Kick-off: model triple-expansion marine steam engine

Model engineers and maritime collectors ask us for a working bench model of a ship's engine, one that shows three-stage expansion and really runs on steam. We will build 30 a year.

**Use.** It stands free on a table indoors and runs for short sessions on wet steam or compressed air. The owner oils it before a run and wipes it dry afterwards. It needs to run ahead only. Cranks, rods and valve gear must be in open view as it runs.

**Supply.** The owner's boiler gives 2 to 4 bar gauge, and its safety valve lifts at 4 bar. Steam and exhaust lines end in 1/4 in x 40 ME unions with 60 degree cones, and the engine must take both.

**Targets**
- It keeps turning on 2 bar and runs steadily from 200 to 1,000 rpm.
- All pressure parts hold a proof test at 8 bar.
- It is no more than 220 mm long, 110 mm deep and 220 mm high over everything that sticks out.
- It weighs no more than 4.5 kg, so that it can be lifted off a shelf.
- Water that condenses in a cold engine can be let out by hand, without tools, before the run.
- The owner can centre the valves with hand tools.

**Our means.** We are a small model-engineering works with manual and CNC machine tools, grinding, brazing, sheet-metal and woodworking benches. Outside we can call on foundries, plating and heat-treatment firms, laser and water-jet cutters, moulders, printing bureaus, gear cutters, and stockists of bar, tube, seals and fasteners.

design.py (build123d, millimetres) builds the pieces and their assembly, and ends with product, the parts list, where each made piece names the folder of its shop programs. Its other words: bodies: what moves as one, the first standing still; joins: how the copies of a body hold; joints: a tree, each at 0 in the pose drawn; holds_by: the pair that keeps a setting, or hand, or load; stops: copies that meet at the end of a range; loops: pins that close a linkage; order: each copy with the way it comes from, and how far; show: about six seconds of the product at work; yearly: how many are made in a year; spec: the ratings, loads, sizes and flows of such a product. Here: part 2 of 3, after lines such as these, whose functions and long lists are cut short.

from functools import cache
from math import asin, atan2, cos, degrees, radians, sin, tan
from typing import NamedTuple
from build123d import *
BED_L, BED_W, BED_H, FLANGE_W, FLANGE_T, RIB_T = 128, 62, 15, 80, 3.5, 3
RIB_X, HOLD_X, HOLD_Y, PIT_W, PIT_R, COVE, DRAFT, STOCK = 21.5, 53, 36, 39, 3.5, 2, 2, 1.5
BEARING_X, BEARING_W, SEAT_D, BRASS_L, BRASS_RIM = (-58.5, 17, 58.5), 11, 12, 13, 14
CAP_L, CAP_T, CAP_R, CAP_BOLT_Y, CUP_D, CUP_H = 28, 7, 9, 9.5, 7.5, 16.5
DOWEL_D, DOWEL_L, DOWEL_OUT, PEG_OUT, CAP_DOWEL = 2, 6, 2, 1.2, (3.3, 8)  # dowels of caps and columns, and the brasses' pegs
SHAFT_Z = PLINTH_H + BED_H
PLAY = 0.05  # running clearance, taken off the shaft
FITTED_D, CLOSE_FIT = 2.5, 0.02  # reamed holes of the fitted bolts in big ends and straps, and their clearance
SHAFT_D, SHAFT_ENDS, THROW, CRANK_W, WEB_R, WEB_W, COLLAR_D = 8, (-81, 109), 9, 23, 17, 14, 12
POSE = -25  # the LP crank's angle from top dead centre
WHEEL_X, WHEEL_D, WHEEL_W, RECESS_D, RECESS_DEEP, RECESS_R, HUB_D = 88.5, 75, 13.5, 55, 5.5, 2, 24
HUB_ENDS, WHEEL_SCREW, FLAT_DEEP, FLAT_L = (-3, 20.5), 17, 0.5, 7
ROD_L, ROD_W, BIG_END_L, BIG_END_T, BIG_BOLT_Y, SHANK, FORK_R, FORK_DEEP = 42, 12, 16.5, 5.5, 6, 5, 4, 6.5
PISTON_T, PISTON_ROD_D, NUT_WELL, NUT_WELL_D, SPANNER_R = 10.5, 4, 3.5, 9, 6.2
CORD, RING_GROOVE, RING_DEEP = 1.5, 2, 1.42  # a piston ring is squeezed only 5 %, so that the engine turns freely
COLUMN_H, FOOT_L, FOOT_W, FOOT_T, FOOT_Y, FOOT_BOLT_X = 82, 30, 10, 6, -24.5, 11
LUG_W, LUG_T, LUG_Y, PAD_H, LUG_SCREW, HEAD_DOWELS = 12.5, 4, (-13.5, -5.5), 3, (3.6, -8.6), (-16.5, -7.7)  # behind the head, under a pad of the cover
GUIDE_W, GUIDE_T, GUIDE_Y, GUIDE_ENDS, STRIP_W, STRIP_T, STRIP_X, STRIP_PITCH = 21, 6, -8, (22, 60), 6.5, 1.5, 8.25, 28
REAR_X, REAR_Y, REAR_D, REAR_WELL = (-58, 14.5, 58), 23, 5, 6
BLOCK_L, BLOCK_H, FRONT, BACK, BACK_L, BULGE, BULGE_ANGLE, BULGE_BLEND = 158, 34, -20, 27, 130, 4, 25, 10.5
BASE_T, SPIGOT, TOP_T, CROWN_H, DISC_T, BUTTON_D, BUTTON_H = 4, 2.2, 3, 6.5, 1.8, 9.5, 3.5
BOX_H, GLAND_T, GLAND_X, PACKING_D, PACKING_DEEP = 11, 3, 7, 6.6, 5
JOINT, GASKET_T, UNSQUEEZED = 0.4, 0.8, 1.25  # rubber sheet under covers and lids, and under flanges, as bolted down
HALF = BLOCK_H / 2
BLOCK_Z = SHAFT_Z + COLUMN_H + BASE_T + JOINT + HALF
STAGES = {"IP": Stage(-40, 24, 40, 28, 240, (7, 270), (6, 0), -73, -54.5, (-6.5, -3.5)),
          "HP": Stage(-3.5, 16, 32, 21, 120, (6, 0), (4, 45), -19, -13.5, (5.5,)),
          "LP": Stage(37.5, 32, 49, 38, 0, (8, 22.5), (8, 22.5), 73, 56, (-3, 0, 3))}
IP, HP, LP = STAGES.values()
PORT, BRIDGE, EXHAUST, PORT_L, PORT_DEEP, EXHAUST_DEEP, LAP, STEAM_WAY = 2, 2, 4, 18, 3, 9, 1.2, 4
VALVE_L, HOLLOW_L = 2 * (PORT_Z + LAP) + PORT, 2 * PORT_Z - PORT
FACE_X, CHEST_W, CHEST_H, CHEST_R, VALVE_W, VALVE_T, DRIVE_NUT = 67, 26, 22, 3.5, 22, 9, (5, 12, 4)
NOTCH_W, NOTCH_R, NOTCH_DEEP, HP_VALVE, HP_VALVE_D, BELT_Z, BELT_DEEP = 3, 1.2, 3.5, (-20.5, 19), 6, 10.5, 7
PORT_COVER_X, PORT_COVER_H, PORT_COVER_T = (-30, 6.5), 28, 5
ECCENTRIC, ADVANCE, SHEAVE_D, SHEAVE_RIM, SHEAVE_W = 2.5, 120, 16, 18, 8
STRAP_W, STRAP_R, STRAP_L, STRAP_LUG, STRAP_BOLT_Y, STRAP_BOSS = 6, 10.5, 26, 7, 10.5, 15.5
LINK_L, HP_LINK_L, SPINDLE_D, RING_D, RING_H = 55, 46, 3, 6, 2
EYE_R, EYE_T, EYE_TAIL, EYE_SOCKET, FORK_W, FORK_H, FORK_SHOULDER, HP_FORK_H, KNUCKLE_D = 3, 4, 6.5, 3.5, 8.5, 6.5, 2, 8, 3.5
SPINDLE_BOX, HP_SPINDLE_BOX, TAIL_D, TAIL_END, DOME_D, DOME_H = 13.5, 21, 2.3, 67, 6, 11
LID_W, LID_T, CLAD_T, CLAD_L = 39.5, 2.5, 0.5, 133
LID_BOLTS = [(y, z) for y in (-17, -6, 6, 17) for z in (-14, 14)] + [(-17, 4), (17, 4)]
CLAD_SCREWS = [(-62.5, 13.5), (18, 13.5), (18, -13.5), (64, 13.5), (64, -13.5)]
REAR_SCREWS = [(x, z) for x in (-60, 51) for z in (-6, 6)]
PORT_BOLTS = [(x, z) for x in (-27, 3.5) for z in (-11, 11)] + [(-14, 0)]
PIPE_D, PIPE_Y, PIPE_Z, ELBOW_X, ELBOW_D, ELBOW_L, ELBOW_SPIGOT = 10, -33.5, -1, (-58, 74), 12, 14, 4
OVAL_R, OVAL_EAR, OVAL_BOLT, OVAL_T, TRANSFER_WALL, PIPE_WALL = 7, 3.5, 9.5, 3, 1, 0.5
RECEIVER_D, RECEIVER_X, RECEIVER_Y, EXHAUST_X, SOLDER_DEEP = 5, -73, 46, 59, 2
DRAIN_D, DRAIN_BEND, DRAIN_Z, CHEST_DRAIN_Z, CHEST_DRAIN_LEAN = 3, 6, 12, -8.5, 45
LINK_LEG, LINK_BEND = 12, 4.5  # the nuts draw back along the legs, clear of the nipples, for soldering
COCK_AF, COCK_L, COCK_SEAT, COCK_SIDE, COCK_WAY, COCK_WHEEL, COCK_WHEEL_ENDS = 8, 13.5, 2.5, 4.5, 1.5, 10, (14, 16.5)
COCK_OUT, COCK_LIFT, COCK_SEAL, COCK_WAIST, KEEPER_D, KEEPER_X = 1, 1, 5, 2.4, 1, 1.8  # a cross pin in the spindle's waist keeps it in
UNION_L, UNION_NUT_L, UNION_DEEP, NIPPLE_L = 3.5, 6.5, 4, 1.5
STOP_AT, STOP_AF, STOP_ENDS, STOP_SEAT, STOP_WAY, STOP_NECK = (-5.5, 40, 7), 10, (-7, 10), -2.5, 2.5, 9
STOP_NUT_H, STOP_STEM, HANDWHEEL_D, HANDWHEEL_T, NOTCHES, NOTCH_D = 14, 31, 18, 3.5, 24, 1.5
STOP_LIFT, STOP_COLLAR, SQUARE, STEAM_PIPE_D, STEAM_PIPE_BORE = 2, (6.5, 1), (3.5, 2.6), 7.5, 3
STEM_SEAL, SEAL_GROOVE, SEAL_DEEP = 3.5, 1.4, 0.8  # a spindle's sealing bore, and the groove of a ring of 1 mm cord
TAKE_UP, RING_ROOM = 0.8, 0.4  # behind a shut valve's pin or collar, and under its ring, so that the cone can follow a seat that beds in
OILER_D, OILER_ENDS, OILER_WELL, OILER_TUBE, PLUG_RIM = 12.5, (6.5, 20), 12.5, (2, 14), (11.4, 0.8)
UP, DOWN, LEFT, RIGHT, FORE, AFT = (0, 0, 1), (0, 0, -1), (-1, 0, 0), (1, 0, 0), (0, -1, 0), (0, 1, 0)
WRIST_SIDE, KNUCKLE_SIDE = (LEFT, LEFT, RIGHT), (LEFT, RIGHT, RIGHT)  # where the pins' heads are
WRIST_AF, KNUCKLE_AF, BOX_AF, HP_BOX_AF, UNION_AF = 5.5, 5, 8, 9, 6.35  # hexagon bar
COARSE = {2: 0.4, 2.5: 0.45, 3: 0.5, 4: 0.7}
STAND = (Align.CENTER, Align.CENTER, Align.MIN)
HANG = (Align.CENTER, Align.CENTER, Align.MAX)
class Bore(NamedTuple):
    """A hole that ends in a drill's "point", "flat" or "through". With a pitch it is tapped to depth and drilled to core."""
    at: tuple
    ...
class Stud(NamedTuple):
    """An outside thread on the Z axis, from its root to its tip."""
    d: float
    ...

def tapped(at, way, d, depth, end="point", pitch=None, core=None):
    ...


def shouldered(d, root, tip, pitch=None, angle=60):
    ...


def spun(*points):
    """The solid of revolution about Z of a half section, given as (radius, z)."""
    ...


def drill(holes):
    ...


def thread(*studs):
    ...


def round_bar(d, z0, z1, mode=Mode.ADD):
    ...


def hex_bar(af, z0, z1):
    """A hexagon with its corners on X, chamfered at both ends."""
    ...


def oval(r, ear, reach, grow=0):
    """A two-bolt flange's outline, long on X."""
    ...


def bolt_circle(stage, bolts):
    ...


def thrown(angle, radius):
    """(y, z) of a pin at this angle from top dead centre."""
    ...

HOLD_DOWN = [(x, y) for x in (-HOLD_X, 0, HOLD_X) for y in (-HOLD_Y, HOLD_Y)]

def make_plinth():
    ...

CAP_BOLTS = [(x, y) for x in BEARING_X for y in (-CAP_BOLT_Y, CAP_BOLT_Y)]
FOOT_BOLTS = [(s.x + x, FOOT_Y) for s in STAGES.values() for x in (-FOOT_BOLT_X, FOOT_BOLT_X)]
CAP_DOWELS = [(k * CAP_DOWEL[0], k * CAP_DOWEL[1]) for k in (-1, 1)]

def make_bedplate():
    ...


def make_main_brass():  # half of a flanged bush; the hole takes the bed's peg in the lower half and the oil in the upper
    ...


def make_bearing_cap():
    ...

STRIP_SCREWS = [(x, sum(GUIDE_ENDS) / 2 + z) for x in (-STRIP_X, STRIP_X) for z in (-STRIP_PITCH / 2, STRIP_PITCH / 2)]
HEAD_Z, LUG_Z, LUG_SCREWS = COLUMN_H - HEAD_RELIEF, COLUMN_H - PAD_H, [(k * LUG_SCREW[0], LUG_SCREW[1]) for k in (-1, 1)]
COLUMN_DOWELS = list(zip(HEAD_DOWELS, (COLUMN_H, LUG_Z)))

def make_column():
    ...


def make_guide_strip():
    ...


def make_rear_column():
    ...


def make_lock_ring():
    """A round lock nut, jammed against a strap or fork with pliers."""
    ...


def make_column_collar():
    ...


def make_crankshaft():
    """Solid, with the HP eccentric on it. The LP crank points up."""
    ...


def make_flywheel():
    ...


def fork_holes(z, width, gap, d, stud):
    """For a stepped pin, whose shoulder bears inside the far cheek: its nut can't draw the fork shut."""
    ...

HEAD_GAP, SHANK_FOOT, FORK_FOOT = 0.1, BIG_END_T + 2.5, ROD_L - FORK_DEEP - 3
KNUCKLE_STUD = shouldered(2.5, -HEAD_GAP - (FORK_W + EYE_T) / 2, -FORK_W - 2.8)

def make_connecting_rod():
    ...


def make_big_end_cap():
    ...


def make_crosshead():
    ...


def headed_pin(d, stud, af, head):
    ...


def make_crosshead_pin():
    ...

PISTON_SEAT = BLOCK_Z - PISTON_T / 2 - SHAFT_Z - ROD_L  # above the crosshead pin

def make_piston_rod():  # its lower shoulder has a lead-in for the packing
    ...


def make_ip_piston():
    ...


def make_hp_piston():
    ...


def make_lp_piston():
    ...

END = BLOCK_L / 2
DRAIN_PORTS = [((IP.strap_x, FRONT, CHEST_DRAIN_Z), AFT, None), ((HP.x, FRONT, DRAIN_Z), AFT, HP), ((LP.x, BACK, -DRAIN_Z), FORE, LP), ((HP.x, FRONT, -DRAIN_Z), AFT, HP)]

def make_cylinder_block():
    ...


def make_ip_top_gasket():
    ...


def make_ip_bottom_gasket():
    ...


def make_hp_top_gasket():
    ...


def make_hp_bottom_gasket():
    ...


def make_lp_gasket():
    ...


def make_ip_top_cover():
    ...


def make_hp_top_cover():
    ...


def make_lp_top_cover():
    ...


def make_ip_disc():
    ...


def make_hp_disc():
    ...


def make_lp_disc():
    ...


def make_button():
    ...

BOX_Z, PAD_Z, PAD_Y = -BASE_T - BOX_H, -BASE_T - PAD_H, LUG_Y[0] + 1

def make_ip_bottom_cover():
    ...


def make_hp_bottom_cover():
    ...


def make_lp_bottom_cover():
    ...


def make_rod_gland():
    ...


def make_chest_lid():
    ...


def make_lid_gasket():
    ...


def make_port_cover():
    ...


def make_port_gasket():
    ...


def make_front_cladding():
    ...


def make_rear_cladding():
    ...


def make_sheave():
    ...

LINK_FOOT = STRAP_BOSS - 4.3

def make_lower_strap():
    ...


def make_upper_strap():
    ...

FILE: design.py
def tube(points, d, bend, wall=0):
    """A rod or pipe through these corners."""
    with BuildPart() as pipe:
        with BuildLine() as path:
            FilletPolyline(*points, radius=bend)
        with BuildSketch(Plane(points[0], z_dir=Vector(points[1]) - Vector(points[0]))):
            Circle(d / 2)
            if wall:
                Circle(d / 2 - wall, mode=Mode.SUBTRACT)
        sweep(path=path.wire())
    return pipe.part

LINK_STUD = Stud(3, COARSE[3], STRAP_BOSS + RING_H + 1, LINK_FOOT)
HP_SET, HP_LINK_BEND = HP_VALVE[0] - HP.strap_x, 12
HP_LINK = [(0, 0, LINK_FOOT), (0, 0, 24), (HP_SET, 0, 33), (HP_SET, 0, HP_LINK_L - EYE_TAIL + EYE_SOCKET - 0.5)]


def make_eccentric_rod():
    with BuildPart() as rod:
        round_bar(SPINDLE_D, LINK_STUD.root, LINK_L - EYE_TAIL + EYE_SOCKET - 0.5)
        thread(LINK_STUD)
    return rod.part


def make_hp_eccentric_rod():
    return tube(HP_LINK, SPINDLE_D, HP_LINK_BEND)


EYE_HOLES = [Bore((EYE_T / 2, 0, 0), LEFT, KNUCKLE_D, EYE_T, "through", ream=True), Bore((0, 0, -EYE_TAIL), UP, SPINDLE_D + 0.05, EYE_SOCKET)]


def knuckle(length):
    """A side outline that is round about the pin and runs out this far along Y."""
    with BuildSketch() as outline:
        Circle(EYE_R)
        with Locations((0, length / 2)):
            Rectangle(2 * EYE_R, abs(length))
    return outline.sketch


def make_rod_eye():
    with BuildPart() as eye:
        extrude(Plane.YZ * knuckle(-EYE_TAIL), EYE_T / 2 - PLAY, both=True)
        drill(EYE_HOLES)
    return eye.part


KNUCKLE_HOLES = fork_holes(0, FORK_W, EYE_T, KNUCKLE_D, KNUCKLE_STUD)
FORK_SLOT, HP_FORK_SLOT = EYE_R + 0.3, 7.5
FORK_HOLES = [*KNUCKLE_HOLES, tapped((0, 0, FORK_H), DOWN, 3, FORK_H - FORK_SLOT, "through")]
HP_FORK_HOLES = [*KNUCKLE_HOLES, tapped((0, HP_VALVE[1], HP_FORK_H), DOWN, 3, HP_FORK_H + EYE_R, "through")]


def make_valve_fork():
    """Turned on its spindle by half turns to centre the valve, and locked by the ring."""
    with BuildPart() as fork:
        extrude(Plane.YZ * knuckle(FORK_H), FORK_W / 2, both=True)
        fillet(fork.edges().filter_by(Axis.Y).group_by(Axis.Z)[-1], FORK_SHOULDER)
        with Locations((0, 0, FORK_SLOT)):
            Box(EYE_T, 3 * EYE_R, 3 * EYE_R, align=HANG, mode=Mode.SUBTRACT)
        drill(FORK_HOLES)
    return fork.part


def make_hp_fork():
    """Cranked back from the rod to the HP valve. The spindle is turned to centre the valve, and jammed by a set screw from below."""
    with BuildPart() as fork:
        with BuildSketch(Plane.YZ):
            add(knuckle(HP_VALVE[1] + FORK_W / 2), rotation=-90)
        extrude(amount=FORK_W / 2, both=True)
        with Locations((0, HP_VALVE[1], -EYE_R)):
            Cylinder(FORK_W / 2 - 0.5, EYE_R + HP_FORK_H, align=STAND)
        Box(EYE_T, 2 * HP_FORK_SLOT, 3 * EYE_R, mode=Mode.SUBTRACT)
        drill(HP_FORK_HOLES)
    return fork.part


def make_fork_pin():
    return headed_pin(KNUCKLE_D - PLAY, KNUCKLE_STUD, KNUCKLE_AF, 1.5)


VALVE_UP, HP_VALVE_UP = BLOCK_Z - SHAFT_Z - LINK_L, BLOCK_Z - SHAFT_Z - HP_LINK_L  # above the fork pins
SPINDLE_STUDS = [Stud(3, COARSE[3], FORK_H + RING_H + 1, EYE_R + 0.5), Stud(3, COARSE[3], VALVE_UP - 5, VALVE_UP + 5)]
HP_SPINDLE_STUD, BOBBIN_SEAT, BOBBIN_PIN = Stud(3, COARSE[3], HP_FORK_H + 1.5, HP_FORK_H - 5.5), HP_VALVE_UP - VALVE_L / 2, (2, 6)


def make_valve_spindle():
    with BuildPart() as spindle:
        round_bar(SPINDLE_D, SPINDLE_STUDS[0].root, SPINDLE_STUDS[1].root)
        round_bar(TAIL_D, SPINDLE_STUDS[1].tip, TAIL_END)
        thread(*SPINDLE_STUDS)
    return spindle.part


def make_hp_valve_spindle():
    with BuildPart() as spindle:
        round_bar(SPINDLE_D, HP_SPINDLE_STUD.root, BOBBIN_SEAT)
        round_bar(BOBBIN_PIN[0], BOBBIN_SEAT, BOBBIN_SEAT + BOBBIN_PIN[1])
        thread(HP_SPINDLE_STUD)
    return spindle.part


SPINDLE_OFF, HOLLOW_DEEP = LP.strap_x - FACE_X, 2
SPINDLE_FLOOR, NUT_FLOOR, SPINDLE_SLOT = SPINDLE_OFF - SPINDLE_D / 2 - 0.2, SPINDLE_OFF - DRIVE_NUT[0] / 2 - 0.2, SPINDLE_D + 0.2


def make_slide_valve():  # its face is z = 0 and it slides along Y
    with BuildPart() as valve:
        Box(VALVE_W, VALVE_L, VALVE_T, align=STAND)
        with BuildSketch():
            RectangleRounded(PORT_L, HOLLOW_L, 1.5)
        extrude(amount=HOLLOW_DEEP, mode=Mode.SUBTRACT)
        with Locations((0, 0, SPINDLE_FLOOR)):
            Box(SPINDLE_SLOT, VALVE_L, VALVE_T, align=STAND, mode=Mode.SUBTRACT)
        with Locations((0, 0, NUT_FLOOR)):
            Box(VALVE_W, DRIVE_NUT[2], VALVE_T, align=STAND, mode=Mode.SUBTRACT)
    return valve.part


DRIVE_NUT_HOLES = [tapped((0, 0, DRIVE_NUT[2] / 2), DOWN, 3, DRIVE_NUT[2], "through")]


def make_drive_nut():
    with BuildPart() as nut:
        Box(*DRIVE_NUT[:2], DRIVE_NUT[2] - PLAY)
        drill(DRIVE_NUT_HOLES)
    return nut.part


BOBBIN_WAIST, DRIVER_SLOT = 3.8, (4.2, 1, 1.2)
BOBBIN_HOLES = [Bore((0, 0, -VALVE_L / 2), UP, BOBBIN_PIN[0] + 0.05, BOBBIN_PIN[1] + 0.5)]

def make_piston_valve():
    """Silver-soldered on its spindle. A screwdriver in the slot, which stops short of the steam edge, centres it from above."""
    with BuildPart() as valve:
        round_bar(HP_VALVE_D - CLOSE_FIT, -VALVE_L / 2, VALVE_L / 2)
        round_bar(HP_VALVE_D, -HOLLOW_L / 2, HOLLOW_L / 2, Mode.SUBTRACT)
        round_bar(BOBBIN_WAIST, -HOLLOW_L / 2, HOLLOW_L / 2)
        with BuildSketch(Plane.XY.offset(VALVE_L / 2)):
            SlotOverall(*DRIVER_SLOT[:2])
        extrude(amount=-DRIVER_SLOT[2], mode=Mode.SUBTRACT)
        drill(BOBBIN_HOLES)
    return valve.part


BOX_STUD, HP_BOX_STUD = shouldered(6, 0, 6, 0.75), shouldered(7, 0, 6.5, 0.75)
BOX_DEEP, BOX_BORE, SPINDLE_GLAND_D, SPINDLE_GLAND_STUD = 8.3, 4.7, 6.5, shouldered(5.5, 0, 5, 0.5)  # the bore squeezes its ring 15 %


def box_holes(length, stud):
    return [tapped((0, 0, -length), UP, SPINDLE_GLAND_STUD.d, 5.8, "flat", 0.5, 6.6), Bore((0, 0, -length), UP, BOX_BORE, BOX_DEEP, "flat"),
            Bore((0, 0, -length), UP, SPINDLE_D + 0.1, length + stud.tip, "through")]


def spindle_box(length, af, stud):
    with BuildPart() as box:
        hex_bar(af, -length, 0)
        thread(stud)
        drill(box_holes(length, stud))
    return box.part


def make_spindle_box():
    return spindle_box(SPINDLE_BOX, BOX_AF, BOX_STUD)


def make_hp_spindle_box():
    return spindle_box(HP_SPINDLE_BOX, HP_BOX_AF, HP_BOX_STUD)


SPINDLE_GLAND_NOSE = BOX_DEEP - SEAL_GROOVE
SPINDLE_GLAND_HOLES = [Bore((0, 0, SPINDLE_GLAND_NOSE), DOWN, SPINDLE_D + 0.1, SPINDLE_GLAND_NOSE + GLAND_T, "through")]


def make_spindle_gland():
    with BuildPart() as gland:
        round_bar(SPINDLE_GLAND_D, -GLAND_T, 0)
        chamfer(gland.edges().sort_by(Axis.Z)[0], 0.3)
        thread(SPINDLE_GLAND_STUD)
        round_bar(BOX_BORE - 0.1, SPINDLE_GLAND_STUD.tip, SPINDLE_GLAND_NOSE)
        drill(SPINDLE_GLAND_HOLES)
    return gland.part


DOME_STUD = shouldered(6, 0, -6, 0.75)
DOME_HOLES = [Bore((0, 0, DOME_STUD.tip), UP, TAIL_D + 0.1, 13)]


def make_tail_guide():
    with BuildPart() as dome:
        round_bar(DOME_D, 0, DOME_H)
        fillet(dome.edges().sort_by(Axis.Z)[-1], 2.5)
        hex_bar(BOX_AF, 0, 3)
        thread(DOME_STUD)
        drill(DOME_HOLES)
    return dome.part


# ---------------------------------------------------------------- pipes and fittings
ELBOW_OUT = FRONT - GASKET_T - PIPE_Y  # from the flange's face to the pipe's axis
PIPE_END = ELBOW_L + 0.2  # the pipe slides on its spigots until it is soldered
ELBOW_TIP, ELBOW_BLEND = ELBOW_L + ELBOW_SPIGOT, 3
PIPE_L = ELBOW_X[1] - ELBOW_X[0] - 2 * PIPE_END
ELBOW_HOLES = [Bore((0, ELBOW_OUT, 0), FORE, STEAM_WAY, ELBOW_OUT), Bore((ELBOW_TIP, 0, 0), LEFT, STEAM_WAY, ELBOW_TIP),  # only their points pass the corner
               *[Bore((0, ELBOW_OUT, z), FORE, 2.7, OVAL_T, "through") for z in (-OVAL_BOLT, OVAL_BOLT)],
               *[Bore((0, ELBOW_OUT - OVAL_T - ELBOW_BLEND, k * (OVAL_BOLT + 0.8)), AFT, 8, ELBOW_BLEND, "flat") for k in (-1, 1)]]


@cache
def elbow_casting():
    """Parted on the plane of its two legs."""
    with BuildPart() as elbow:
        with BuildLine() as path:
            FilletPolyline((0, ELBOW_OUT, 0), (0, 0, 0), (ELBOW_TIP + STOCK, 0, 0), radius=ELBOW_D / 2 + 0.2)
        with BuildSketch(Plane.XZ.offset(-ELBOW_OUT)):
            Circle(ELBOW_D / 2)
        sweep(path=path.wire())
        with Locations(Plane.XZ.offset(OVAL_T - ELBOW_OUT)):
            Cone(OVAL_R - 0.1, ELBOW_D / 2 - 0.1, ELBOW_BLEND, align=STAND)
        with BuildPart():
            with BuildSketch(Plane.XZ.offset(OVAL_T + 1 - ELBOW_OUT)):
                add(oval(OVAL_R, OVAL_EAR, OVAL_BOLT), rotation=90)
            extrude(amount=-OVAL_T - 2 * STOCK)
            with BuildSketch():
                with Locations((0, ELBOW_OUT + STOCK)):
                    Rectangle(3 * OVAL_R, OVAL_T + STOCK + 0.6, align=(Align.CENTER, Align.MAX))
            extrude(amount=2 * OVAL_BOLT, both=True, taper=DRAFT, mode=Mode.INTERSECT)
    return elbow.part


def make_elbow():
    with BuildPart() as elbow:
        add(elbow_casting())
        with Locations((ELBOW_L, ELBOW_OUT, 0)):
            Box(50, 50, 50, align=(Align.MAX, Align.MAX, Align.CENTER), mode=Mode.INTERSECT)
        with BuildSketch(Plane.YZ.offset(ELBOW_L)):
            Circle(PIPE_D / 2 - TRANSFER_WALL - PLAY)
        extrude(amount=ELBOW_SPIGOT)
        drill(ELBOW_HOLES)
    return elbow.part


def pipe_length(d, wall, length):
    with BuildPart() as pipe:
        with BuildSketch():
            Circle(d / 2)
            Circle(d / 2 - wall, mode=Mode.SUBTRACT)
        extrude(amount=length)
    return pipe.part


def make_transfer_pipe():
    return pipe_length(PIPE_D, TRANSFER_WALL, PIPE_L)


def make_flange_gasket():
    with BuildPart() as gasket:
        with BuildSketch():
            add(oval(OVAL_R, OVAL_EAR, OVAL_BOLT), rotation=90)
            Circle(STEAM_WAY / 2 + 0.2, mode=Mode.SUBTRACT)
            with GridLocations(0, 2 * OVAL_BOLT, 1, 2):
                Circle(1.4, mode=Mode.SUBTRACT)
        extrude(amount=GASKET_T * UNSQUEEZED)
    return gasket.part


FLANGE_HOLES = [Bore((0, 0, OVAL_T), DOWN, RECEIVER_D + 0.1, SOLDER_DEEP, "flat"), Bore((0, 0, OVAL_T), DOWN, STEAM_WAY, OVAL_T, "through"),
                *[Bore((x, 0, OVAL_T), DOWN, 2.7, OVAL_T, "through") for x in (-OVAL_BOLT, OVAL_BOLT)]]
PORT_SOCKET_Y = BACK + JOINT + PORT_COVER_T - SOLDER_DEEP
RECEIVER = [(HP_VALVE[0], PORT_SOCKET_Y, 0), (HP_VALVE[0], RECEIVER_Y + 2, 0), (RECEIVER_X, RECEIVER_Y + 2, 0),
            (RECEIVER_X, GASKET_T + OVAL_T - SOLDER_DEEP - FRONT, 0)]
STEAM_PIPE_L = STOP_AT[1] - STOP_AF / 2 + SOLDER_DEEP - PORT_SOCKET_Y


def make_receiver_flange():
    with BuildPart() as flange:
        extrude(oval(OVAL_R, OVAL_EAR, OVAL_BOLT), OVAL_T, dir=UP)
        drill(FLANGE_HOLES)
    return flange.part


def make_receiver_pipe():  # HP exhaust to the IP chest
    return tube(RECEIVER, RECEIVER_D, 2 * RECEIVER_D, PIPE_WALL)


def make_steam_pipe():  # thick-walled, as it carries the stop valve
    return pipe_length(STEAM_PIPE_D, (STEAM_PIPE_D - STEAM_PIPE_BORE) / 2, STEAM_PIPE_L)


UNION_CONE = dict(sink=4.8, angle=60)
EXHAUST_STUDS = [shouldered(6, 0, -7, 0.75), shouldered(6.35, 7, 13, 0.635, 55)]  # the outer one takes a 1/4 in x 40 ME union with a 60 degree cone
EXHAUST_HOLES = [Bore((0, 0, EXHAUST_STUDS[1].tip), DOWN, 3.5, EXHAUST_STUDS[1].tip - EXHAUST_STUDS[0].tip, "through", **UNION_CONE)]


def make_exhaust_union():
    with BuildPart() as union:
        hex_bar(BOX_AF, 0, EXHAUST_STUDS[1].root)
        thread(*EXHAUST_STUDS)
        drill(EXHAUST_HOLES)
    return union.part


COCK_STUD, COCK_SEAL_D, STUB_D, STUB_DEEP = shouldered(5, 0, -7, 0.5), 4.7, 3.5, 1.5
COCK_SPINDLE_STUD = Stud(4, 0.5, COCK_L - COCK_SEAL, COCK_L - COCK_SEAL - 3.5)
WAIST_FOOT = COCK_SPINDLE_STUD.root + SEAL_GROOVE + 0.7
KEEPER_Z, WAIST_TOP = WAIST_FOOT + COCK_LIFT + KEEPER_D / 2, WAIST_FOOT + COCK_LIFT + KEEPER_D + TAKE_UP


def cock_holes(*sides):
    floor = COCK_SPINDLE_STUD.root - RING_ROOM
    return [Bore((0, 0, COCK_L), DOWN, 5.3, 2.2), Bore((0, 0, COCK_L), DOWN, COCK_SEAL_D, COCK_L - floor, "flat"),  # the wider mouth lets the ring pass the pin's hole
            tapped((0, 0, floor), DOWN, 4, floor - COCK_SPINDLE_STUD.tip + TAKE_UP, "flat", 0.5, floor - COCK_SEAT),
            Bore((0, 0, COCK_L), DOWN, COCK_WAY, COCK_L - COCK_STUD.tip, "through"),
            Bore((KEEPER_X, COCK_AF / 2, KEEPER_Z), FORE, KEEPER_D, COCK_AF, "through"),
            *[hole for k in sides for hole in (Bore((0, k * COCK_AF / 2, COCK_SIDE), (0, -k, 0), STUB_D, STUB_DEEP),
                                               Bore((0, k * COCK_AF / 2, COCK_SIDE), (0, -k, 0), COCK_WAY, COCK_AF / 2 - 1, "through"))]]


def cock_body(*sides):
    with BuildPart() as body:
        hex_bar(COCK_AF, 0, COCK_L)
        thread(COCK_STUD)
        drill(cock_holes(*sides))
    return body.part


def make_drain_body():
    return cock_body(1)


def make_tee_drain_body():
    return cock_body(1, -1)


DISH_R, DISH_BALL, DISH_DEEP = 2.8, 4, 0.8


def sealed_stem(stud, bore, top):
    """A thread, the groove for a ring, and a plain stem."""
    thread(stud)
    round_bar(bore - 2 * SEAL_DEEP, stud.root, top)
    round_bar(bore - 0.1, stud.root + SEAL_GROOVE, top)


def make_drain_spindle():
    """A cone, a thread and a dished handwheel in one."""
    tip, nose = COCK_SEAT - COCK_WAY / 2, 1.1
    with BuildPart() as spindle:
        round_bar(COCK_WHEEL, *COCK_WHEEL_ENDS)
        chamfer(spindle.edges().filter_by(GeomType.CIRCLE), 0.3)
        with Locations((0, 0, COCK_WHEEL_ENDS[1] + DISH_BALL / 2 - DISH_DEEP)):
            Torus(DISH_R, DISH_BALL / 2, mode=Mode.SUBTRACT)
        sealed_stem(COCK_SPINDLE_STUD, COCK_SEAL_D, COCK_WHEEL_ENDS[0])
        round_bar(COCK_SEAL_D, WAIST_FOOT, WAIST_TOP, Mode.SUBTRACT)
        round_bar(COCK_WAIST, WAIST_FOOT, WAIST_TOP)
        add(spun((0, tip + 0.4), (0.4, tip + 0.4), (nose, tip + nose), (nose, COCK_SPINDLE_STUD.tip), (0, COCK_SPINDLE_STUD.tip)))
    return spindle.part


UNION_STUD = Stud(5, 0.5, 0.5, UNION_L)
UNION_HOLES = [Bore((0, 0, UNION_L), DOWN, COCK_WAY, UNION_L + STUB_DEEP, "through")]
UNION_NUT_HOLES = [tapped((0, 0, 0), UP, 5, 3.2, "flat", 0.5, UNION_DEEP), Bore((0, 0, 0), UP, DRAIN_D + 0.2, UNION_NUT_L, "through")]
NIPPLE_HOLES = [Bore((0, 0, 0), UP, DRAIN_D + 0.05, NIPPLE_L, "through")]


def make_union_stub():
    with BuildPart() as stub:
        round_bar(STUB_D - PLAY, 0.1 - STUB_DEEP, 0)
        round_bar(UNION_STUD.d, 0, UNION_STUD.root)
        thread(UNION_STUD)
        drill(UNION_HOLES)
    return stub.part


def make_union_nut():
    with BuildPart() as nut:
        hex_bar(UNION_AF, 0, UNION_NUT_L)
        drill(UNION_NUT_HOLES)
    return nut.part


def make_pipe_nipple():
    with BuildPart() as nipple:
        round_bar(4.3, 0, NIPPLE_L)
        drill(NIPPLE_HOLES)
    return nipple.part


def cock_place(port, outlet):
    """A drain valve has no seat: it is screwed in on sealant until the first outlet points this way, half a turn either side of COCK_OUT."""
    axis = -Vector(port[1])
    return Plane(Vector(port[0]) + (0, 0, BLOCK_Z) + axis * COCK_OUT, x_dir=Vector(outlet).cross(axis), z_dir=axis).location


LEAN = Vector(RIGHT).rotate(Axis.Y, CHEST_DRAIN_LEAN)
COCKS = [cock_place(port, outlet) for port, outlet in zip(DRAIN_PORTS, (LEAN, RIGHT, RIGHT, RIGHT))]
OUTLETS = [COCKS[n] * Plane((0, k * COCK_AF / 2, COCK_SIDE), x_dir=RIGHT, z_dir=(0, k, 0)).location for n, k in ((0, 1), (1, 1), (2, 1), (3, 1), (3, -1))]


def outlet(n, reach=0):
    return tuple((OUTLETS[n] * Pos(0, 0, UNION_L + reach)).position)


DRAINS = {"chest": [outlet(0), outlet(0, 9.5), (-48.5, -25.5, 130), (-48.5, -30, 68), (-66.5, -33, 63), (-66.5, -33, 47)],
          "link": [outlet(1), outlet(1, LINK_LEG), outlet(3, LINK_LEG), outlet(3)],
          "hp": [outlet(4), outlet(4, 23.5), (-33.5, -27, 118), (-37.5, -38, 40)],
          "lp": [outlet(2), outlet(2, 19), (64, 32.5, 58), (68, 32.5, 45)]}


def make_chest_drain_pipe():
    return tube(DRAINS["chest"], DRAIN_D, DRAIN_BEND, PIPE_WALL)


def make_link_drain_pipe():
    return tube(DRAINS["link"], DRAIN_D, LINK_BEND, PIPE_WALL)


def make_hp_drain_pipe():
    return tube(DRAINS["hp"], DRAIN_D, DRAIN_BEND, PIPE_WALL)


def make_lp_drain_pipe():
    return tube(DRAINS["lp"], DRAIN_D, DRAIN_BEND, PIPE_WALL)


STOP_TOP, STEM_D = STOP_ENDS[1] + STOP_NECK, 5
STOP_STUDS = [shouldered(6.35, STOP_ENDS[0], STOP_ENDS[0] - 6, 0.635, 55),  # the inlet takes a 1/4 in x 40 ME union with a 60 degree cone
              shouldered(8, STOP_ENDS[1], STOP_TOP, 0.75)]
STOP_HOLES = [Bore((0, 0, STOP_TOP), DOWN, STEM_D + 0.1, STEM_SEAL + RING_ROOM, "flat", sink=5.5), tapped((0, 0, STOP_TOP), DOWN, STEM_D, 10.5, "flat", 0.5, STOP_TOP - STOP_SEAT),
              Bore((0, 0, STOP_STUDS[0].tip), UP, STOP_WAY, STOP_SEAT - STOP_STUDS[0].tip, "through", **UNION_CONE),
              Bore((0, -STOP_AF / 2, 0), AFT, STEAM_PIPE_D + 0.1, SOLDER_DEEP, "flat"), Bore((0, -STOP_AF / 2, 0), AFT, STEAM_PIPE_BORE, STOP_AF / 2 - 1.5, "through")]


def make_stop_valve_body():
    with BuildPart() as body:
        hex_bar(STOP_AF, *STOP_ENDS)
        thread(*STOP_STUDS)
        drill(STOP_HOLES)
    return body.part


STEM_STUDS = [Stud(STEM_D, 0.5, STOP_TOP - STEM_SEAL, STOP_TOP - STEM_SEAL - 6), shouldered(3, STOP_STEM + SQUARE[1], STOP_STEM + HANDWHEEL_T + 3)]
COLLAR_TOP = STOP_TOP + TAKE_UP + STOP_COLLAR[1]


def make_stop_valve_spindle():
    """Its collar meets the nut when the valve is wide open, so that it can't be screwed out under steam."""
    tip, nose = STOP_SEAT - STOP_WAY / 2, 1.6
    with BuildPart() as spindle:
        sealed_stem(STEM_STUDS[0], STEM_D + 0.1, STOP_STEM)
        round_bar(STOP_COLLAR[0], COLLAR_TOP - STOP_COLLAR[1], COLLAR_TOP)
        with Locations((0, 0, STOP_STEM)):
            Box(SQUARE[0], SQUARE[0], SQUARE[1], rotation=(0, 0, 45), align=STAND)
        thread(STEM_STUDS[1])
        add(spun((0, tip + 0.6), (0.6, tip + 0.6), (nose, tip + nose), (nose, STEM_STUDS[0].tip), (0, STEM_STUDS[0].tip)))
    return spindle.part


STOP_NUT_HOLES = [tapped((0, 0, 0), UP, 8, STOP_NECK + 1.2, "flat", 0.75, COLLAR_TOP + STOP_LIFT - STOP_ENDS[1]), Bore((0, 0, 0), UP, STEM_D + 0.1, STOP_NUT_H, "through")]


def make_stop_valve_nut():
    with BuildPart() as nut:
        round_bar(STOP_AF - 0.4, 0, STOP_NUT_H)
        chamfer(nut.edges().sort_by(Axis.Z)[-1], 0.4)
        hex_bar(STOP_AF, 0, STOP_NUT_H - 6)
        drill(STOP_NUT_HOLES)
    return nut.part


def make_handwheel():
    with BuildPart() as wheel:
        with BuildSketch():
            Circle(HANDWHEEL_D / 2)
            with PolarLocations(HANDWHEEL_D / 2, NOTCHES):
                Circle(NOTCH_D / 2, mode=Mode.SUBTRACT)
            Rectangle(SQUARE[0] + PLAY, SQUARE[0] + PLAY, mode=Mode.SUBTRACT)
        extrude(amount=HANDWHEEL_T)
    return wheel.part


OILER_STUD, PLUG_STUD = shouldered(7, 0, -6.5, 0.75), Stud(10, 0.75, 0, -5.5, SEAL_GROOVE)  # the plug's ring lies in its relief
OILER_HOLES = [Bore((0, 0, OILER_ENDS[1]), DOWN, 10.5, SEAL_GROOVE, "flat", sink=10.8), tapped((0, 0, OILER_ENDS[1]), DOWN, 10, 6.7, "flat", 0.75, OILER_WELL),
               Bore((0, 0, OILER_STUD.tip), UP, OILER_TUBE[0] + 0.05, OILER_ENDS[1] - OILER_WELL - OILER_STUD.tip, "through")]
OILER_TUBE_Z = OILER_ENDS[1] + PLUG_STUD.tip - 1 - OILER_TUBE[1]


def make_lubricator():
    with BuildPart() as pot:
        round_bar(OILER_D, *OILER_ENDS)
        chamfer(pot.edges().filter_by(GeomType.CIRCLE), 0.6)
        round_bar(9, 0, OILER_ENDS[0])
        thread(OILER_STUD)
        drill(OILER_HOLES)
    return pot.part


def make_lubricator_tube():  # steam rises in it, condenses and floats the oil over its rim
    return pipe_length(OILER_TUBE[0], PIPE_WALL, OILER_TUBE[1])


def make_lubricator_plug():
    with BuildPart() as plug:
        round_bar(PLUG_RIM[0], 0, PLUG_RIM[1])
        hex_bar(9, 0.3, 3)
        thread(PLUG_STUD)
    return plug.part


# Bolts with heads taller than the standard's, turned from hexagon bar: thread, across flats, head.
SMALL_BOLT, FLANGE_BOLT, FRAME_BOLT = [(Stud(d, COARSE[d], -1, -length), af, head) for d, length, af, head in ((2, 8, 4, 3), (2.5, 8, 4.5, 2.5), (3, 12, 5.5, 3.5))]


def make_small_bolt():
    return headed_pin(2, *SMALL_BOLT)


def make_flange_bolt():
    return headed_pin(2.5, *FLANGE_BOLT)


def make_frame_bolt():
    return headed_pin(3, *FRAME_BOLT)


# Fitted bolts: the shank crosses the joint of a split bearing and keeps its halves as they were bored
BIG_END_BOLT, STRAP_BOLT = [(shouldered(2, 2 - 2 * lug, -2 * lug - 4), 4, 1.5) for lug in (BIG_END_T, STRAP_LUG)]


def make_big_end_bolt():
    return headed_pin(FITTED_D - CLOSE_FIT, *BIG_END_BOLT)


def make_strap_bolt():
    return headed_pin(FITTED_D - CLOSE_FIT, *STRAP_BOLT)


# ---------------------------------------------------------------- bought parts
def hex_bolt(d, length, af, head, point=None):
    point = point or 0.12 * d
    with BuildPart() as bolt:
        hex_bar(af, 0, head)
        add(spun((0, 0), (d / 2, 0), (d / 2, point - length), (max(d / 2 - point, 0.1), -length), (0, -length)))
    return bolt.part


def hex_nut(d, af, height):
    with BuildPart() as nut:
        hex_bar(af, 0, height)
        round_bar(d, 0, height, Mode.SUBTRACT)
    return nut.part


def socket_screw(d, length, key, head=0):
    """A set screw, or with a head a cap screw."""
    top = [(0, d), (head / 2, d), (head / 2, 0)] if head else [(0, 0)]
    with BuildPart() as screw:
        add(spun(*top, (d / 2, 0), (d / 2, 0.12 * d - length), (0.38 * d, -length), (0, -length)))
        with BuildSketch(Plane.XY.offset(d if head else 0)):
            RegularPolygon(key / 2, 6, major_radius=False)
        extrude(amount=-0.8 * key, mode=Mode.SUBTRACT)
    return screw.part


def slotted_screw(d, length):
    with BuildPart() as screw:
        round_bar(2 * d, 0, 0.65 * d)
        fillet(screw.edges().sort_by(Axis.Z)[-1], 0.4 * d)
        with Locations((0, 0, 0.3 * d)):
            Box(3 * d, d / 4, d, align=STAND, mode=Mode.SUBTRACT)
        round_bar(d, -length, 0)
    return screw.part


def plain_pin(d, length):
    """An ISO 2338 m6 dowel for an H7 hole, or an ISO 8752 spring pin as its hole closes it."""
    with BuildPart() as pin:
        round_bar(d, 0, length)
        chamfer(pin.edges().filter_by(GeomType.CIRCLE), d / 10)
    return pin.part


def o_ring(bore, cord):
    with BuildPart() as ring:
        Torus((bore + cord) / 2, cord / 2)
    return ring.part


# ---------------------------------------------------------------- where the moving parts stand
def facing(at, way, x_dir=None):
    return Plane(at, x_dir=x_dir or (AFT if way[0] else RIGHT), z_dir=way).location

def linkage(x, angle, radius, length):
    """The places of a rod on a crank or eccentric, and of the pin at its top."""
    y, z = thrown(POSE + angle, radius)
    swing = asin(y / length)
    return Location((x, y, SHAFT_Z + z), (degrees(swing), 0, 0)), Pos(x, 0, SHAFT_Z + z + length * cos(swing))


BED, BLOCK, SHAFT = Pos(0, 0, SHAFT_Z), Pos(0, 0, BLOCK_Z), Location((0, 0, SHAFT_Z), (POSE, 0, 0))
RODS, CROSSES = zip(*[linkage(s.x, s.crank, THROW, ROD_L) for s in STAGES.values()])
LINKS = (LINK_L, HP_LINK_L, LINK_L)
STRAPS, PINS = zip(*[linkage(s.strap_x, s.crank + ADVANCE, ECCENTRIC, length) for s, length in zip(STAGES.values(), LINKS)])
FORKS = (PINS[0], PINS[1] * Pos(HP_SET, 0, 0), PINS[2])

if __name__ == "__main__":
    stages, flip = list(STAGES.values()), Rot(180, 0, 0)
    columns = [BED * Pos(s.x, 0, 0) for s in stages]
    bearings = [BED * Pos(x, 0, 0) for x in BEARING_X]
    bases, tops = ([BLOCK * Pos(s.x, 0, z) for s in stages] for z in (-HALF - JOINT, HALF + JOINT))
    pistons = [cross * Pos(0, 0, PISTON_SEAT) for cross in CROSSES]
    wrists = [rod * facing((side[0] * (ROD_W / 2 + HEAD_GAP), 0, ROD_L), side) for rod, side in zip(RODS, WRIST_SIDE)]
    knuckles = [fork * facing((side[0] * (FORK_W / 2 + HEAD_GAP), 0, 0), side) for fork, side in zip(FORKS, KNUCKLE_SIDE)]
    sheaves = [SHAFT * Pos(s.strap_x, 0, 0) * Rot(s.crank + ADVANCE, 0, 0) * facing((0, 0, ECCENTRIC), RIGHT, UP) for s in (IP, LP)]
    wheel = SHAFT * facing((WHEEL_X, 0, 0), RIGHT, UP)
    lids = [BLOCK * facing((k * END, 0, 0), (k, 0, 0), (0, k, 0)) for k in (-1, 1)]
    boxes = [BLOCK * Pos(x, y, -HALF) for x, y in ((IP.strap_x, 0), HP_VALVE, (LP.strap_x, 0))]
    mouths = [box * Pos(0, 0, -length) for box, length in zip(boxes, (SPINDLE_BOX, HP_SPINDLE_BOX, SPINDLE_BOX))]
    hp_spindle = FORKS[1] * Pos(0, HP_VALVE[1], 0)
    elbows = [BLOCK * Pos(x, PIPE_Y, PIPE_Z) * Rot(0, turn, 0) for x, turn in zip(ELBOW_X, (0, 180))]
    back = BLOCK * facing((0, BACK + JOINT, 0), FORE)
    receiver = BLOCK * facing((RECEIVER_X, GASKET_T - FRONT, 0), AFT, UP)
    stop, oiler, exhaust = BLOCK * Pos(*STOP_AT), BLOCK * Pos(*HP_VALVE, HALF), BLOCK * facing((EXHAUST_X, BACK, 0), AFT)
    tails = [BLOCK * Pos(s.strap_x, 0, HALF) for s in (IP, LP)]

    brass, cap, column, strip, rear, ring = make_main_brass(), make_bearing_cap(), make_column(), make_guide_strip(), make_rear_column(), make_lock_ring()
    rod, big_cap, crosshead, wrist, piston_rod = make_connecting_rod(), make_big_end_cap(), make_crosshead(), make_crosshead_pin(), make_piston_rod()
    gland, button, lid, lid_gasket, sheave = make_rod_gland(), make_button(), make_chest_lid(), make_lid_gasket(), make_sheave()
    upper, lower, link, eye, fork, fork_pin = make_upper_strap(), make_lower_strap(), make_eccentric_rod(), make_rod_eye(), make_valve_fork(), make_fork_pin()
    spindle, valve, drive_nut, box, spindle_gland, dome = make_valve_spindle(), make_slide_valve(), make_drive_nut(), make_spindle_box(), make_spindle_gland(), make_tail_guide()
    elbow, gasket, cock, cock_spindle = make_elbow(), make_flange_gasket(), make_drain_body(), make_drain_spindle()
    stub, union_nut, nipple = make_union_stub(), make_union_nut(), make_pipe_nipple()
    small_bolt, flange_bolt, frame_bolt, coach_screw = make_small_bolt(), make_flange_bolt(), make_frame_bolt(), hex_bolt(2.9, 19, 5, 2.3, 2.6)
    m2x6, m2x8, nut2, nut25, nut3 = *[hex_bolt(2, n, 4, 1.4) for n in (6, 8)], hex_nut(2, 4, 1.6), hex_nut(2.5, 5, 2), hex_nut(3, 5.5, 2.4)
    head_screw, port_screw, grub, clad_screw = *[socket_screw(2.5, n, 2, 4.5) for n in (8, 10)], socket_screw(3, 5, 1.5), slotted_screw(2, 4)
    rod_packing, spindle_packing = o_ring(PISTON_ROD_D, CORD), o_ring(SPINDLE_D, 1)
    big_bolt, strap_bolt, dowel, keeper = make_big_end_bolt(), make_strap_bolt(), plain_pin(DOWEL_D, DOWEL_L), plain_pin(KEEPER_D, COCK_AF)

    assembly = Compound(children=[
        Location() * make_plinth(),  # Plinth-1
        BED * make_bedplate(),  # Bedplate-1
        *[BED * Pos(x, y, FLANGE_T - BED_H) * coach_screw for x, y in HOLD_DOWN],  # Coach screw
        *[at * facing((0, 0, 0), RIGHT, (0, k, 0)) * brass for k in (-1, 1) for at in bearings],  # Main brass
        *[at * Pos(0, 0, PEG_OUT - SEAT_D / 2 - DOWEL_L) * dowel for at in bearings],  # Brass peg
        *[at * Pos(x, y, DOWEL_OUT - DOWEL_L) * dowel for at in bearings for x, y in CAP_DOWELS],  # Cap dowel
        *[at * cap for at in bearings],  # Bearing cap
        *[BED * Pos(x, y, CAP_T) * frame_bolt for x, y in CAP_BOLTS],  # Cap bolt
        *[at * column for at in columns],  # Column
        *[BED * Pos(x, y, FOOT_T) * Rot(0, 0, 90) * frame_bolt for x, y in FOOT_BOLTS],  # Foot bolt
        *[at * facing((k * STRIP_X, GUIDE_Y, sum(GUIDE_ENDS) / 2), AFT, (k, 0, 0)) * strip for at in columns for k in (-1, 1)],  # Guide strip
        *[at * facing((x, GUIDE_Y + STRIP_T, z), AFT, UP) * m2x6 for at in columns for x, z in STRIP_SCREWS],  # Strip screw
        *[at * Pos(x, y, LUG_Z - LUG_T) * flip * head_screw for at in columns for x, y in LUG_SCREWS],  # Column screw
        *[at * Pos(0, y, z + DOWEL_OUT - DOWEL_L) * dowel for at in columns for y, z in COLUMN_DOWELS],  # Column dowel
        *[BED * Pos(x, REAR_Y, 0) * rear for x in REAR_X],  # Rear column
        *[BED * Pos(x, REAR_Y, 0) * make_column_collar() for x in REAR_X],  # Column collar
        *[BED * Pos(x, REAR_Y, REAR_WELL - BED_H) * flip * nut3 for x in REAR_X],  # Column nut
        SHAFT * make_crankshaft(),  # Crankshaft-1
        wheel * make_flywheel(),  # Flywheel-1
        wheel * facing((SHAFT_D / 2 - FLAT_DEEP + 8, 0, WHEEL_SCREW), RIGHT) * socket_screw(4, 8, 2),  # Flywheel screw-1
        *[at * facing((0, 0, 0), UP, side) * rod for at, side in zip(RODS, WRIST_SIDE)],  # Connecting rod
        *[at * big_cap for at in RODS],  # Big-end cap
        *[at * Pos(0, y, -BIG_END_T) * flip * big_bolt for at in RODS for y in (-BIG_BOLT_Y, BIG_BOLT_Y)],  # Big-end bolt
        *[at * Pos(0, y, BIG_END_T) * nut2 for at in RODS for y in (-BIG_BOLT_Y, BIG_BOLT_Y)],  # Big-end nut
        *[at * Pos(0, y, BIG_END_T + 1.6) * nut2 for at in RODS for y in (-BIG_BOLT_Y, BIG_BOLT_Y)],  # Big-end lock nut
        *[at * crosshead for at in CROSSES],  # Crosshead
        *[at * wrist for at in wrists],  # Crosshead pin
        *[at * Pos(0, 0, -ROD_W - HEAD_GAP) * flip * nut3 for at in wrists],  # Crosshead nut
        *[at * piston_rod for at in CROSSES],  # Piston rod
        pistons[0] * make_ip_piston(),  # IP piston-1
        pistons[1] * make_hp_piston(),  # HP piston-1
        pistons[2] * make_lp_piston(),  # LP piston-1
        pistons[0] * Pos(0, 0, PISTON_T / 2) * o_ring(IP.bore - 2 * CORD, CORD),  # IP piston ring-1
        pistons[1] * Pos(0, 0, PISTON_T / 2) * o_ring(HP.bore - 2 * CORD, CORD),  # HP piston ring-1
        pistons[2] * Pos(0, 0, PISTON_T / 2) * o_ring(LP.bore - 2 * CORD, CORD),  # LP piston ring-1
        *[at * Pos(0, 0, PISTON_T - NUT_WELL) * nut3 for at in pistons],  # Piston nut
        BLOCK * make_cylinder_block(),  # Cylinder block-1
        bases[0] * make_ip_bottom_gasket(),  # IP bottom gasket-1
        bases[1] * make_hp_bottom_gasket(),  # HP bottom gasket-1
        bases[2] * make_lp_gasket(),  # LP bottom gasket-1
        tops[0] * Pos(0, 0, -JOINT) * make_ip_top_gasket(),  # IP top gasket-1
        tops[1] * Pos(0, 0, -JOINT) * make_hp_top_gasket(),  # HP top gasket-1
        tops[2] * Pos(0, 0, -JOINT) * make_lp_gasket(),  # LP top gasket-1
        bases[0] * make_ip_bottom_cover(),  # IP bottom cover-1
        bases[1] * make_hp_bottom_cover(),  # HP bottom cover-1
        bases[2] * make_lp_bottom_cover(),  # LP bottom cover-1
        *[at * Pos(x, y, -BASE_T) * flip * small_bolt for at, s in zip(bases, stages) for x, y in bolt_circle(s, s.base_bolts)],  # Bottom bolt
        *[at * Pos(0, 0, BOX_Z + PACKING_DEEP - CORD / 2) * rod_packing for at in bases],  # Rod packing
        *[at * Pos(0, 0, BOX_Z) * gland for at in bases],  # Rod gland
        *[at * Pos(x, 0, BOX_Z - GLAND_T) * flip * small_bolt for at in bases for x in (-GLAND_X, GLAND_X)],  # Gland bolt
        tops[0] * make_ip_top_cover(),  # IP top cover-1
        tops[1] * make_hp_top_cover(),  # HP top cover-1
        tops[2] * make_lp_top_cover(),  # LP top cover-1
        *[at * Pos(x, y, TOP_T) * small_bolt for at, s in zip(tops, stages) for x, y in bolt_circle(s, s.top_bolts)],  # Top bolt
        tops[0] * Pos(0, 0, CROWN_H) * make_ip_disc(),  # IP disc-1
        tops[1] * Pos(0, 0, CROWN_H) * make_hp_disc(),  # HP disc-1
        tops[2] * Pos(0, 0, CROWN_H) * make_lp_disc(),  # LP disc-1
        *[at * Pos(0, 0, CROWN_H + DISC_T) * button for at in tops],  # Button
        *[at * lid_gasket for at in lids],  # Lid gasket
        *[at * Pos(0, 0, JOINT) * lid for at in lids],  # Chest lid
        *[at * Pos(y, z, JOINT + LID_T) * m2x8 for at in lids for y, z in LID_BOLTS],  # Lid bolt
        *[at * sheave for at in sheaves],  # Sheave
        *[at * facing((SHAFT_D / 2 - FLAT_DEEP - ECCENTRIC + 5, 0, 0), RIGHT) * grub for at in sheaves],  # Sheave screw
        *[at * upper for at in STRAPS],  # Upper strap
        *[at * flip * lower for at in STRAPS],  # Lower strap
        *[at * Pos(0, y, -STRAP_LUG) * flip * strap_bolt for at in STRAPS for y in (-STRAP_BOLT_Y, STRAP_BOLT_Y)],  # Strap bolt
        *[at * Pos(0, y, STRAP_LUG) * nut2 for at in STRAPS for y in (-STRAP_BOLT_Y, STRAP_BOLT_Y)],  # Strap nut
        *[at * Pos(0, y, STRAP_LUG + 1.6) * nut2 for at in STRAPS for y in (-STRAP_BOLT_Y, STRAP_BOLT_Y)],  # Strap lock nut
        *[at * Pos(0, 0, STRAP_BOSS) * ring for at in STRAPS],  # Strap ring
        *[at * link for at in STRAPS[::2]],  # Eccentric rod
        STRAPS[1] * make_hp_eccentric_rod(),  # HP eccentric rod-1
        *[at * Pos(x, 0, length) * eye for at, x, length in zip(STRAPS, (0, HP_SET, 0), LINKS)],  # Rod eye
        *[at * facing((0, 0, 0), UP, side) * fork for at, side in zip(FORKS[::2], KNUCKLE_SIDE[::2])],  # Valve fork
        FORKS[1] * make_hp_fork(),  # HP fork-1
        *[at * fork_pin for at in knuckles],  # Fork pin
        *[at * Pos(0, 0, -FORK_W - HEAD_GAP) * flip * nut25 for at in knuckles],  # Fork nut
        *[at * Pos(0, 0, FORK_H) * ring for at in FORKS[::2]],  # Fork ring
        hp_spindle * Pos(0, 0, HP_SPINDLE_STUD.tip - 5) * flip * grub,  # Jam screw-1
        *[at * spindle for at in FORKS[::2]],  # Valve spindle
        hp_spindle * make_hp_valve_spindle(),  # HP valve spindle-1
        *[at * facing((-k * SPINDLE_OFF, 0, VALVE_UP), (k, 0, 0)) * valve for at, k in zip(FORKS[::2], (-1, 1))],  # Slide valve
        *[at * Pos(0, 0, VALVE_UP) * drive_nut for at in FORKS[::2]],  # Drive nut
        hp_spindle * Pos(0, 0, HP_VALVE_UP) * make_piston_valve(),  # Piston valve-1
        *[at * box for at in boxes[::2]],  # Spindle box
        boxes[1] * Rot(0, 0, 90) * make_hp_spindle_box(),  # HP spindle box-1
        *[at * Pos(0, 0, BOX_DEEP - 0.5) * spindle_packing for at in mouths],  # Spindle packing
        *[at * spindle_gland for at in mouths],  # Spindle gland
        *[at * dome for at in tails],  # Tail guide
        BLOCK * make_front_cladding(),  # Front cladding-1
        BLOCK * facing((0, BACK + CLAD_T, 0), FORE) * make_rear_cladding(),  # Rear cladding-1
        *[BLOCK * facing((x, FRONT - CLAD_T, z), FORE) * Rot(0, 0, 90) * clad_screw for x, z in CLAD_SCREWS],  # Cladding screw
        *[BLOCK * facing((x, BACK + CLAD_T, z), AFT) * clad_screw for x, z in REAR_SCREWS],  # Cladding screw
        *[BLOCK * facing((x, FRONT, PIPE_Z), FORE) * gasket for x in ELBOW_X],  # Flange gasket
        BLOCK * facing((RECEIVER_X, -FRONT, 0), AFT) * gasket,  # Flange gasket-3
        *[at * elbow for at in elbows],  # Elbow
        elbows[0] * facing((PIPE_END, 0, 0), RIGHT) * make_transfer_pipe(),  # Transfer pipe-1
        *[at * facing((0, ELBOW_OUT - OVAL_T, z), FORE) * flange_bolt for at in elbows for z in (-OVAL_BOLT, OVAL_BOLT)],  # Flange bolt
        *[receiver * Pos(x, 0, OVAL_T) * flange_bolt for x in (-OVAL_BOLT, OVAL_BOLT)],  # Flange bolt
        receiver * make_receiver_flange(),  # Receiver flange-1
        BLOCK * make_receiver_pipe(),  # Receiver pipe-1
        back * make_port_gasket(),  # Port gasket-1
        back * make_port_cover(),  # Port cover-1
        *[back * Pos(x, z, -PORT_COVER_T) * flip * port_screw for x, z in PORT_BOLTS],  # Port bolt
        BLOCK * facing((STOP_AT[0], PORT_SOCKET_Y, STOP_AT[2]), AFT) * make_steam_pipe(),  # Steam pipe-1
        stop * make_stop_valve_body(),  # Stop valve body-1
        stop * make_stop_valve_spindle(),  # Stop valve spindle-1
        stop * Pos(0, 0, STEM_STUDS[0].root + SEAL_GROOVE / 2) * o_ring(3.5, 1),  # Stop valve packing-1
        stop * Pos(0, 0, STOP_ENDS[1]) * Rot(0, 0, 90) * make_stop_valve_nut(),  # Stop valve nut-1

        stop * Pos(0, 0, STOP_STEM) * Rot(0, 0, 45) * make_handwheel(),  # Handwheel-1
        stop * Pos(0, 0, STOP_STEM + HANDWHEEL_T) * nut3,  # Handwheel nut-1
        exhaust * make_exhaust_union(),  # Exhaust union-1
        oiler * make_lubricator(),  # Lubricator-1
        oiler * Pos(0, 0, OILER_TUBE_Z) * make_lubricator_tube(),  # Lubricator tube-1
        oiler * Pos(0, 0, OILER_ENDS[1]) * make_lubricator_plug(),  # Lubricator plug-1
        oiler * Pos(0, 0, OILER_ENDS[1] - SEAL_GROOVE / 2) * o_ring(9, 1),  # Plug ring-1
        *[at * cock for at in COCKS[:3]],  # Drain body
        COCKS[3] * make_tee_drain_body(),  # Tee drain body-1
        *[at * cock_spindle for at in COCKS],  # Drain spindle
        *[at * Pos(0, 0, COCK_SPINDLE_STUD.root + SEAL_GROOVE / 2) * spindle_packing for at in COCKS],  # Drain packing
        *[at * facing((KEEPER_X, COCK_AF / 2, KEEPER_Z), FORE) * keeper for at in COCKS],  # Drain pin
        *[at * stub for at in OUTLETS],  # Union stub
        *[at * Pos(0, 0, UNION_L) * nipple for at in OUTLETS],  # Pipe nipple
        *[at * Pos(0, 0, UNION_L + NIPPLE_L - UNION_DEEP) * union_nut for at in OUTLETS],  # Union nut
        Location() * make_chest_drain_pipe(),  # Chest drain pipe-1
        Location() * make_link_drain_pipe(),  # Link drain pipe-1
        Location() * make_hp_drain_pipe(),  # HP drain pipe-1
        Location() * make_lp_drain_pipe(),  # LP drain pipe-1
    ])


# ---------------------------------------------------------------- the product
BRONZE, BRASS, TUBE_BRASS, STAINLESS, STEEL = "phosphor bronze", "brass C360", "brass C260", "stainless steel 303", "free-cutting steel 11SMnPb30"
RUBBER, GREY, BROWN = "rubber FKM", "#737a78 paint", "#7a4a28 plastic"


def made(folder, material, *features, finish=None):
    """A made piece, with the threads among its holes and studs."""
    threads = [{"male": True, "d": f.d, "pitch": f.pitch, "from": [0, 0, f.root], "to": [0, 0, f.tip]} if isinstance(f, Stud) else
               {"male": False, "d": f.d, "pitch": f.pitch, "from": f.at, "to": Vector(f.at) + Vector(f.way) * f.depth} for f in features if f.pitch]
    return {"folder": folder, "material": material, "finish": finish or material, "threads": threads}


def fastener(name, d, length, pitch=None):
    return {"bought": name, "material": "stainless steel 304", "finish": "stainless steel 304",
            "threads": [{"male": True, "d": d, "pitch": pitch or COARSE[d], "from": [0, 0, 0], "to": [0, 0, -length]}]}


def copies(piece, *numbers):
    return [f"{piece}-{n}" for n in numbers]


def every(piece, count, group=1):
    """The copies of a piece that comes count at a time."""
    return copies(piece, *range(count * (group - 1) + 1, count * group + 1))


def put(what, way=None, travel=15):
    step = {"put": [what] if isinstance(what, str) else what}
    return {**step, "from": way, "travel": travel} if way else step
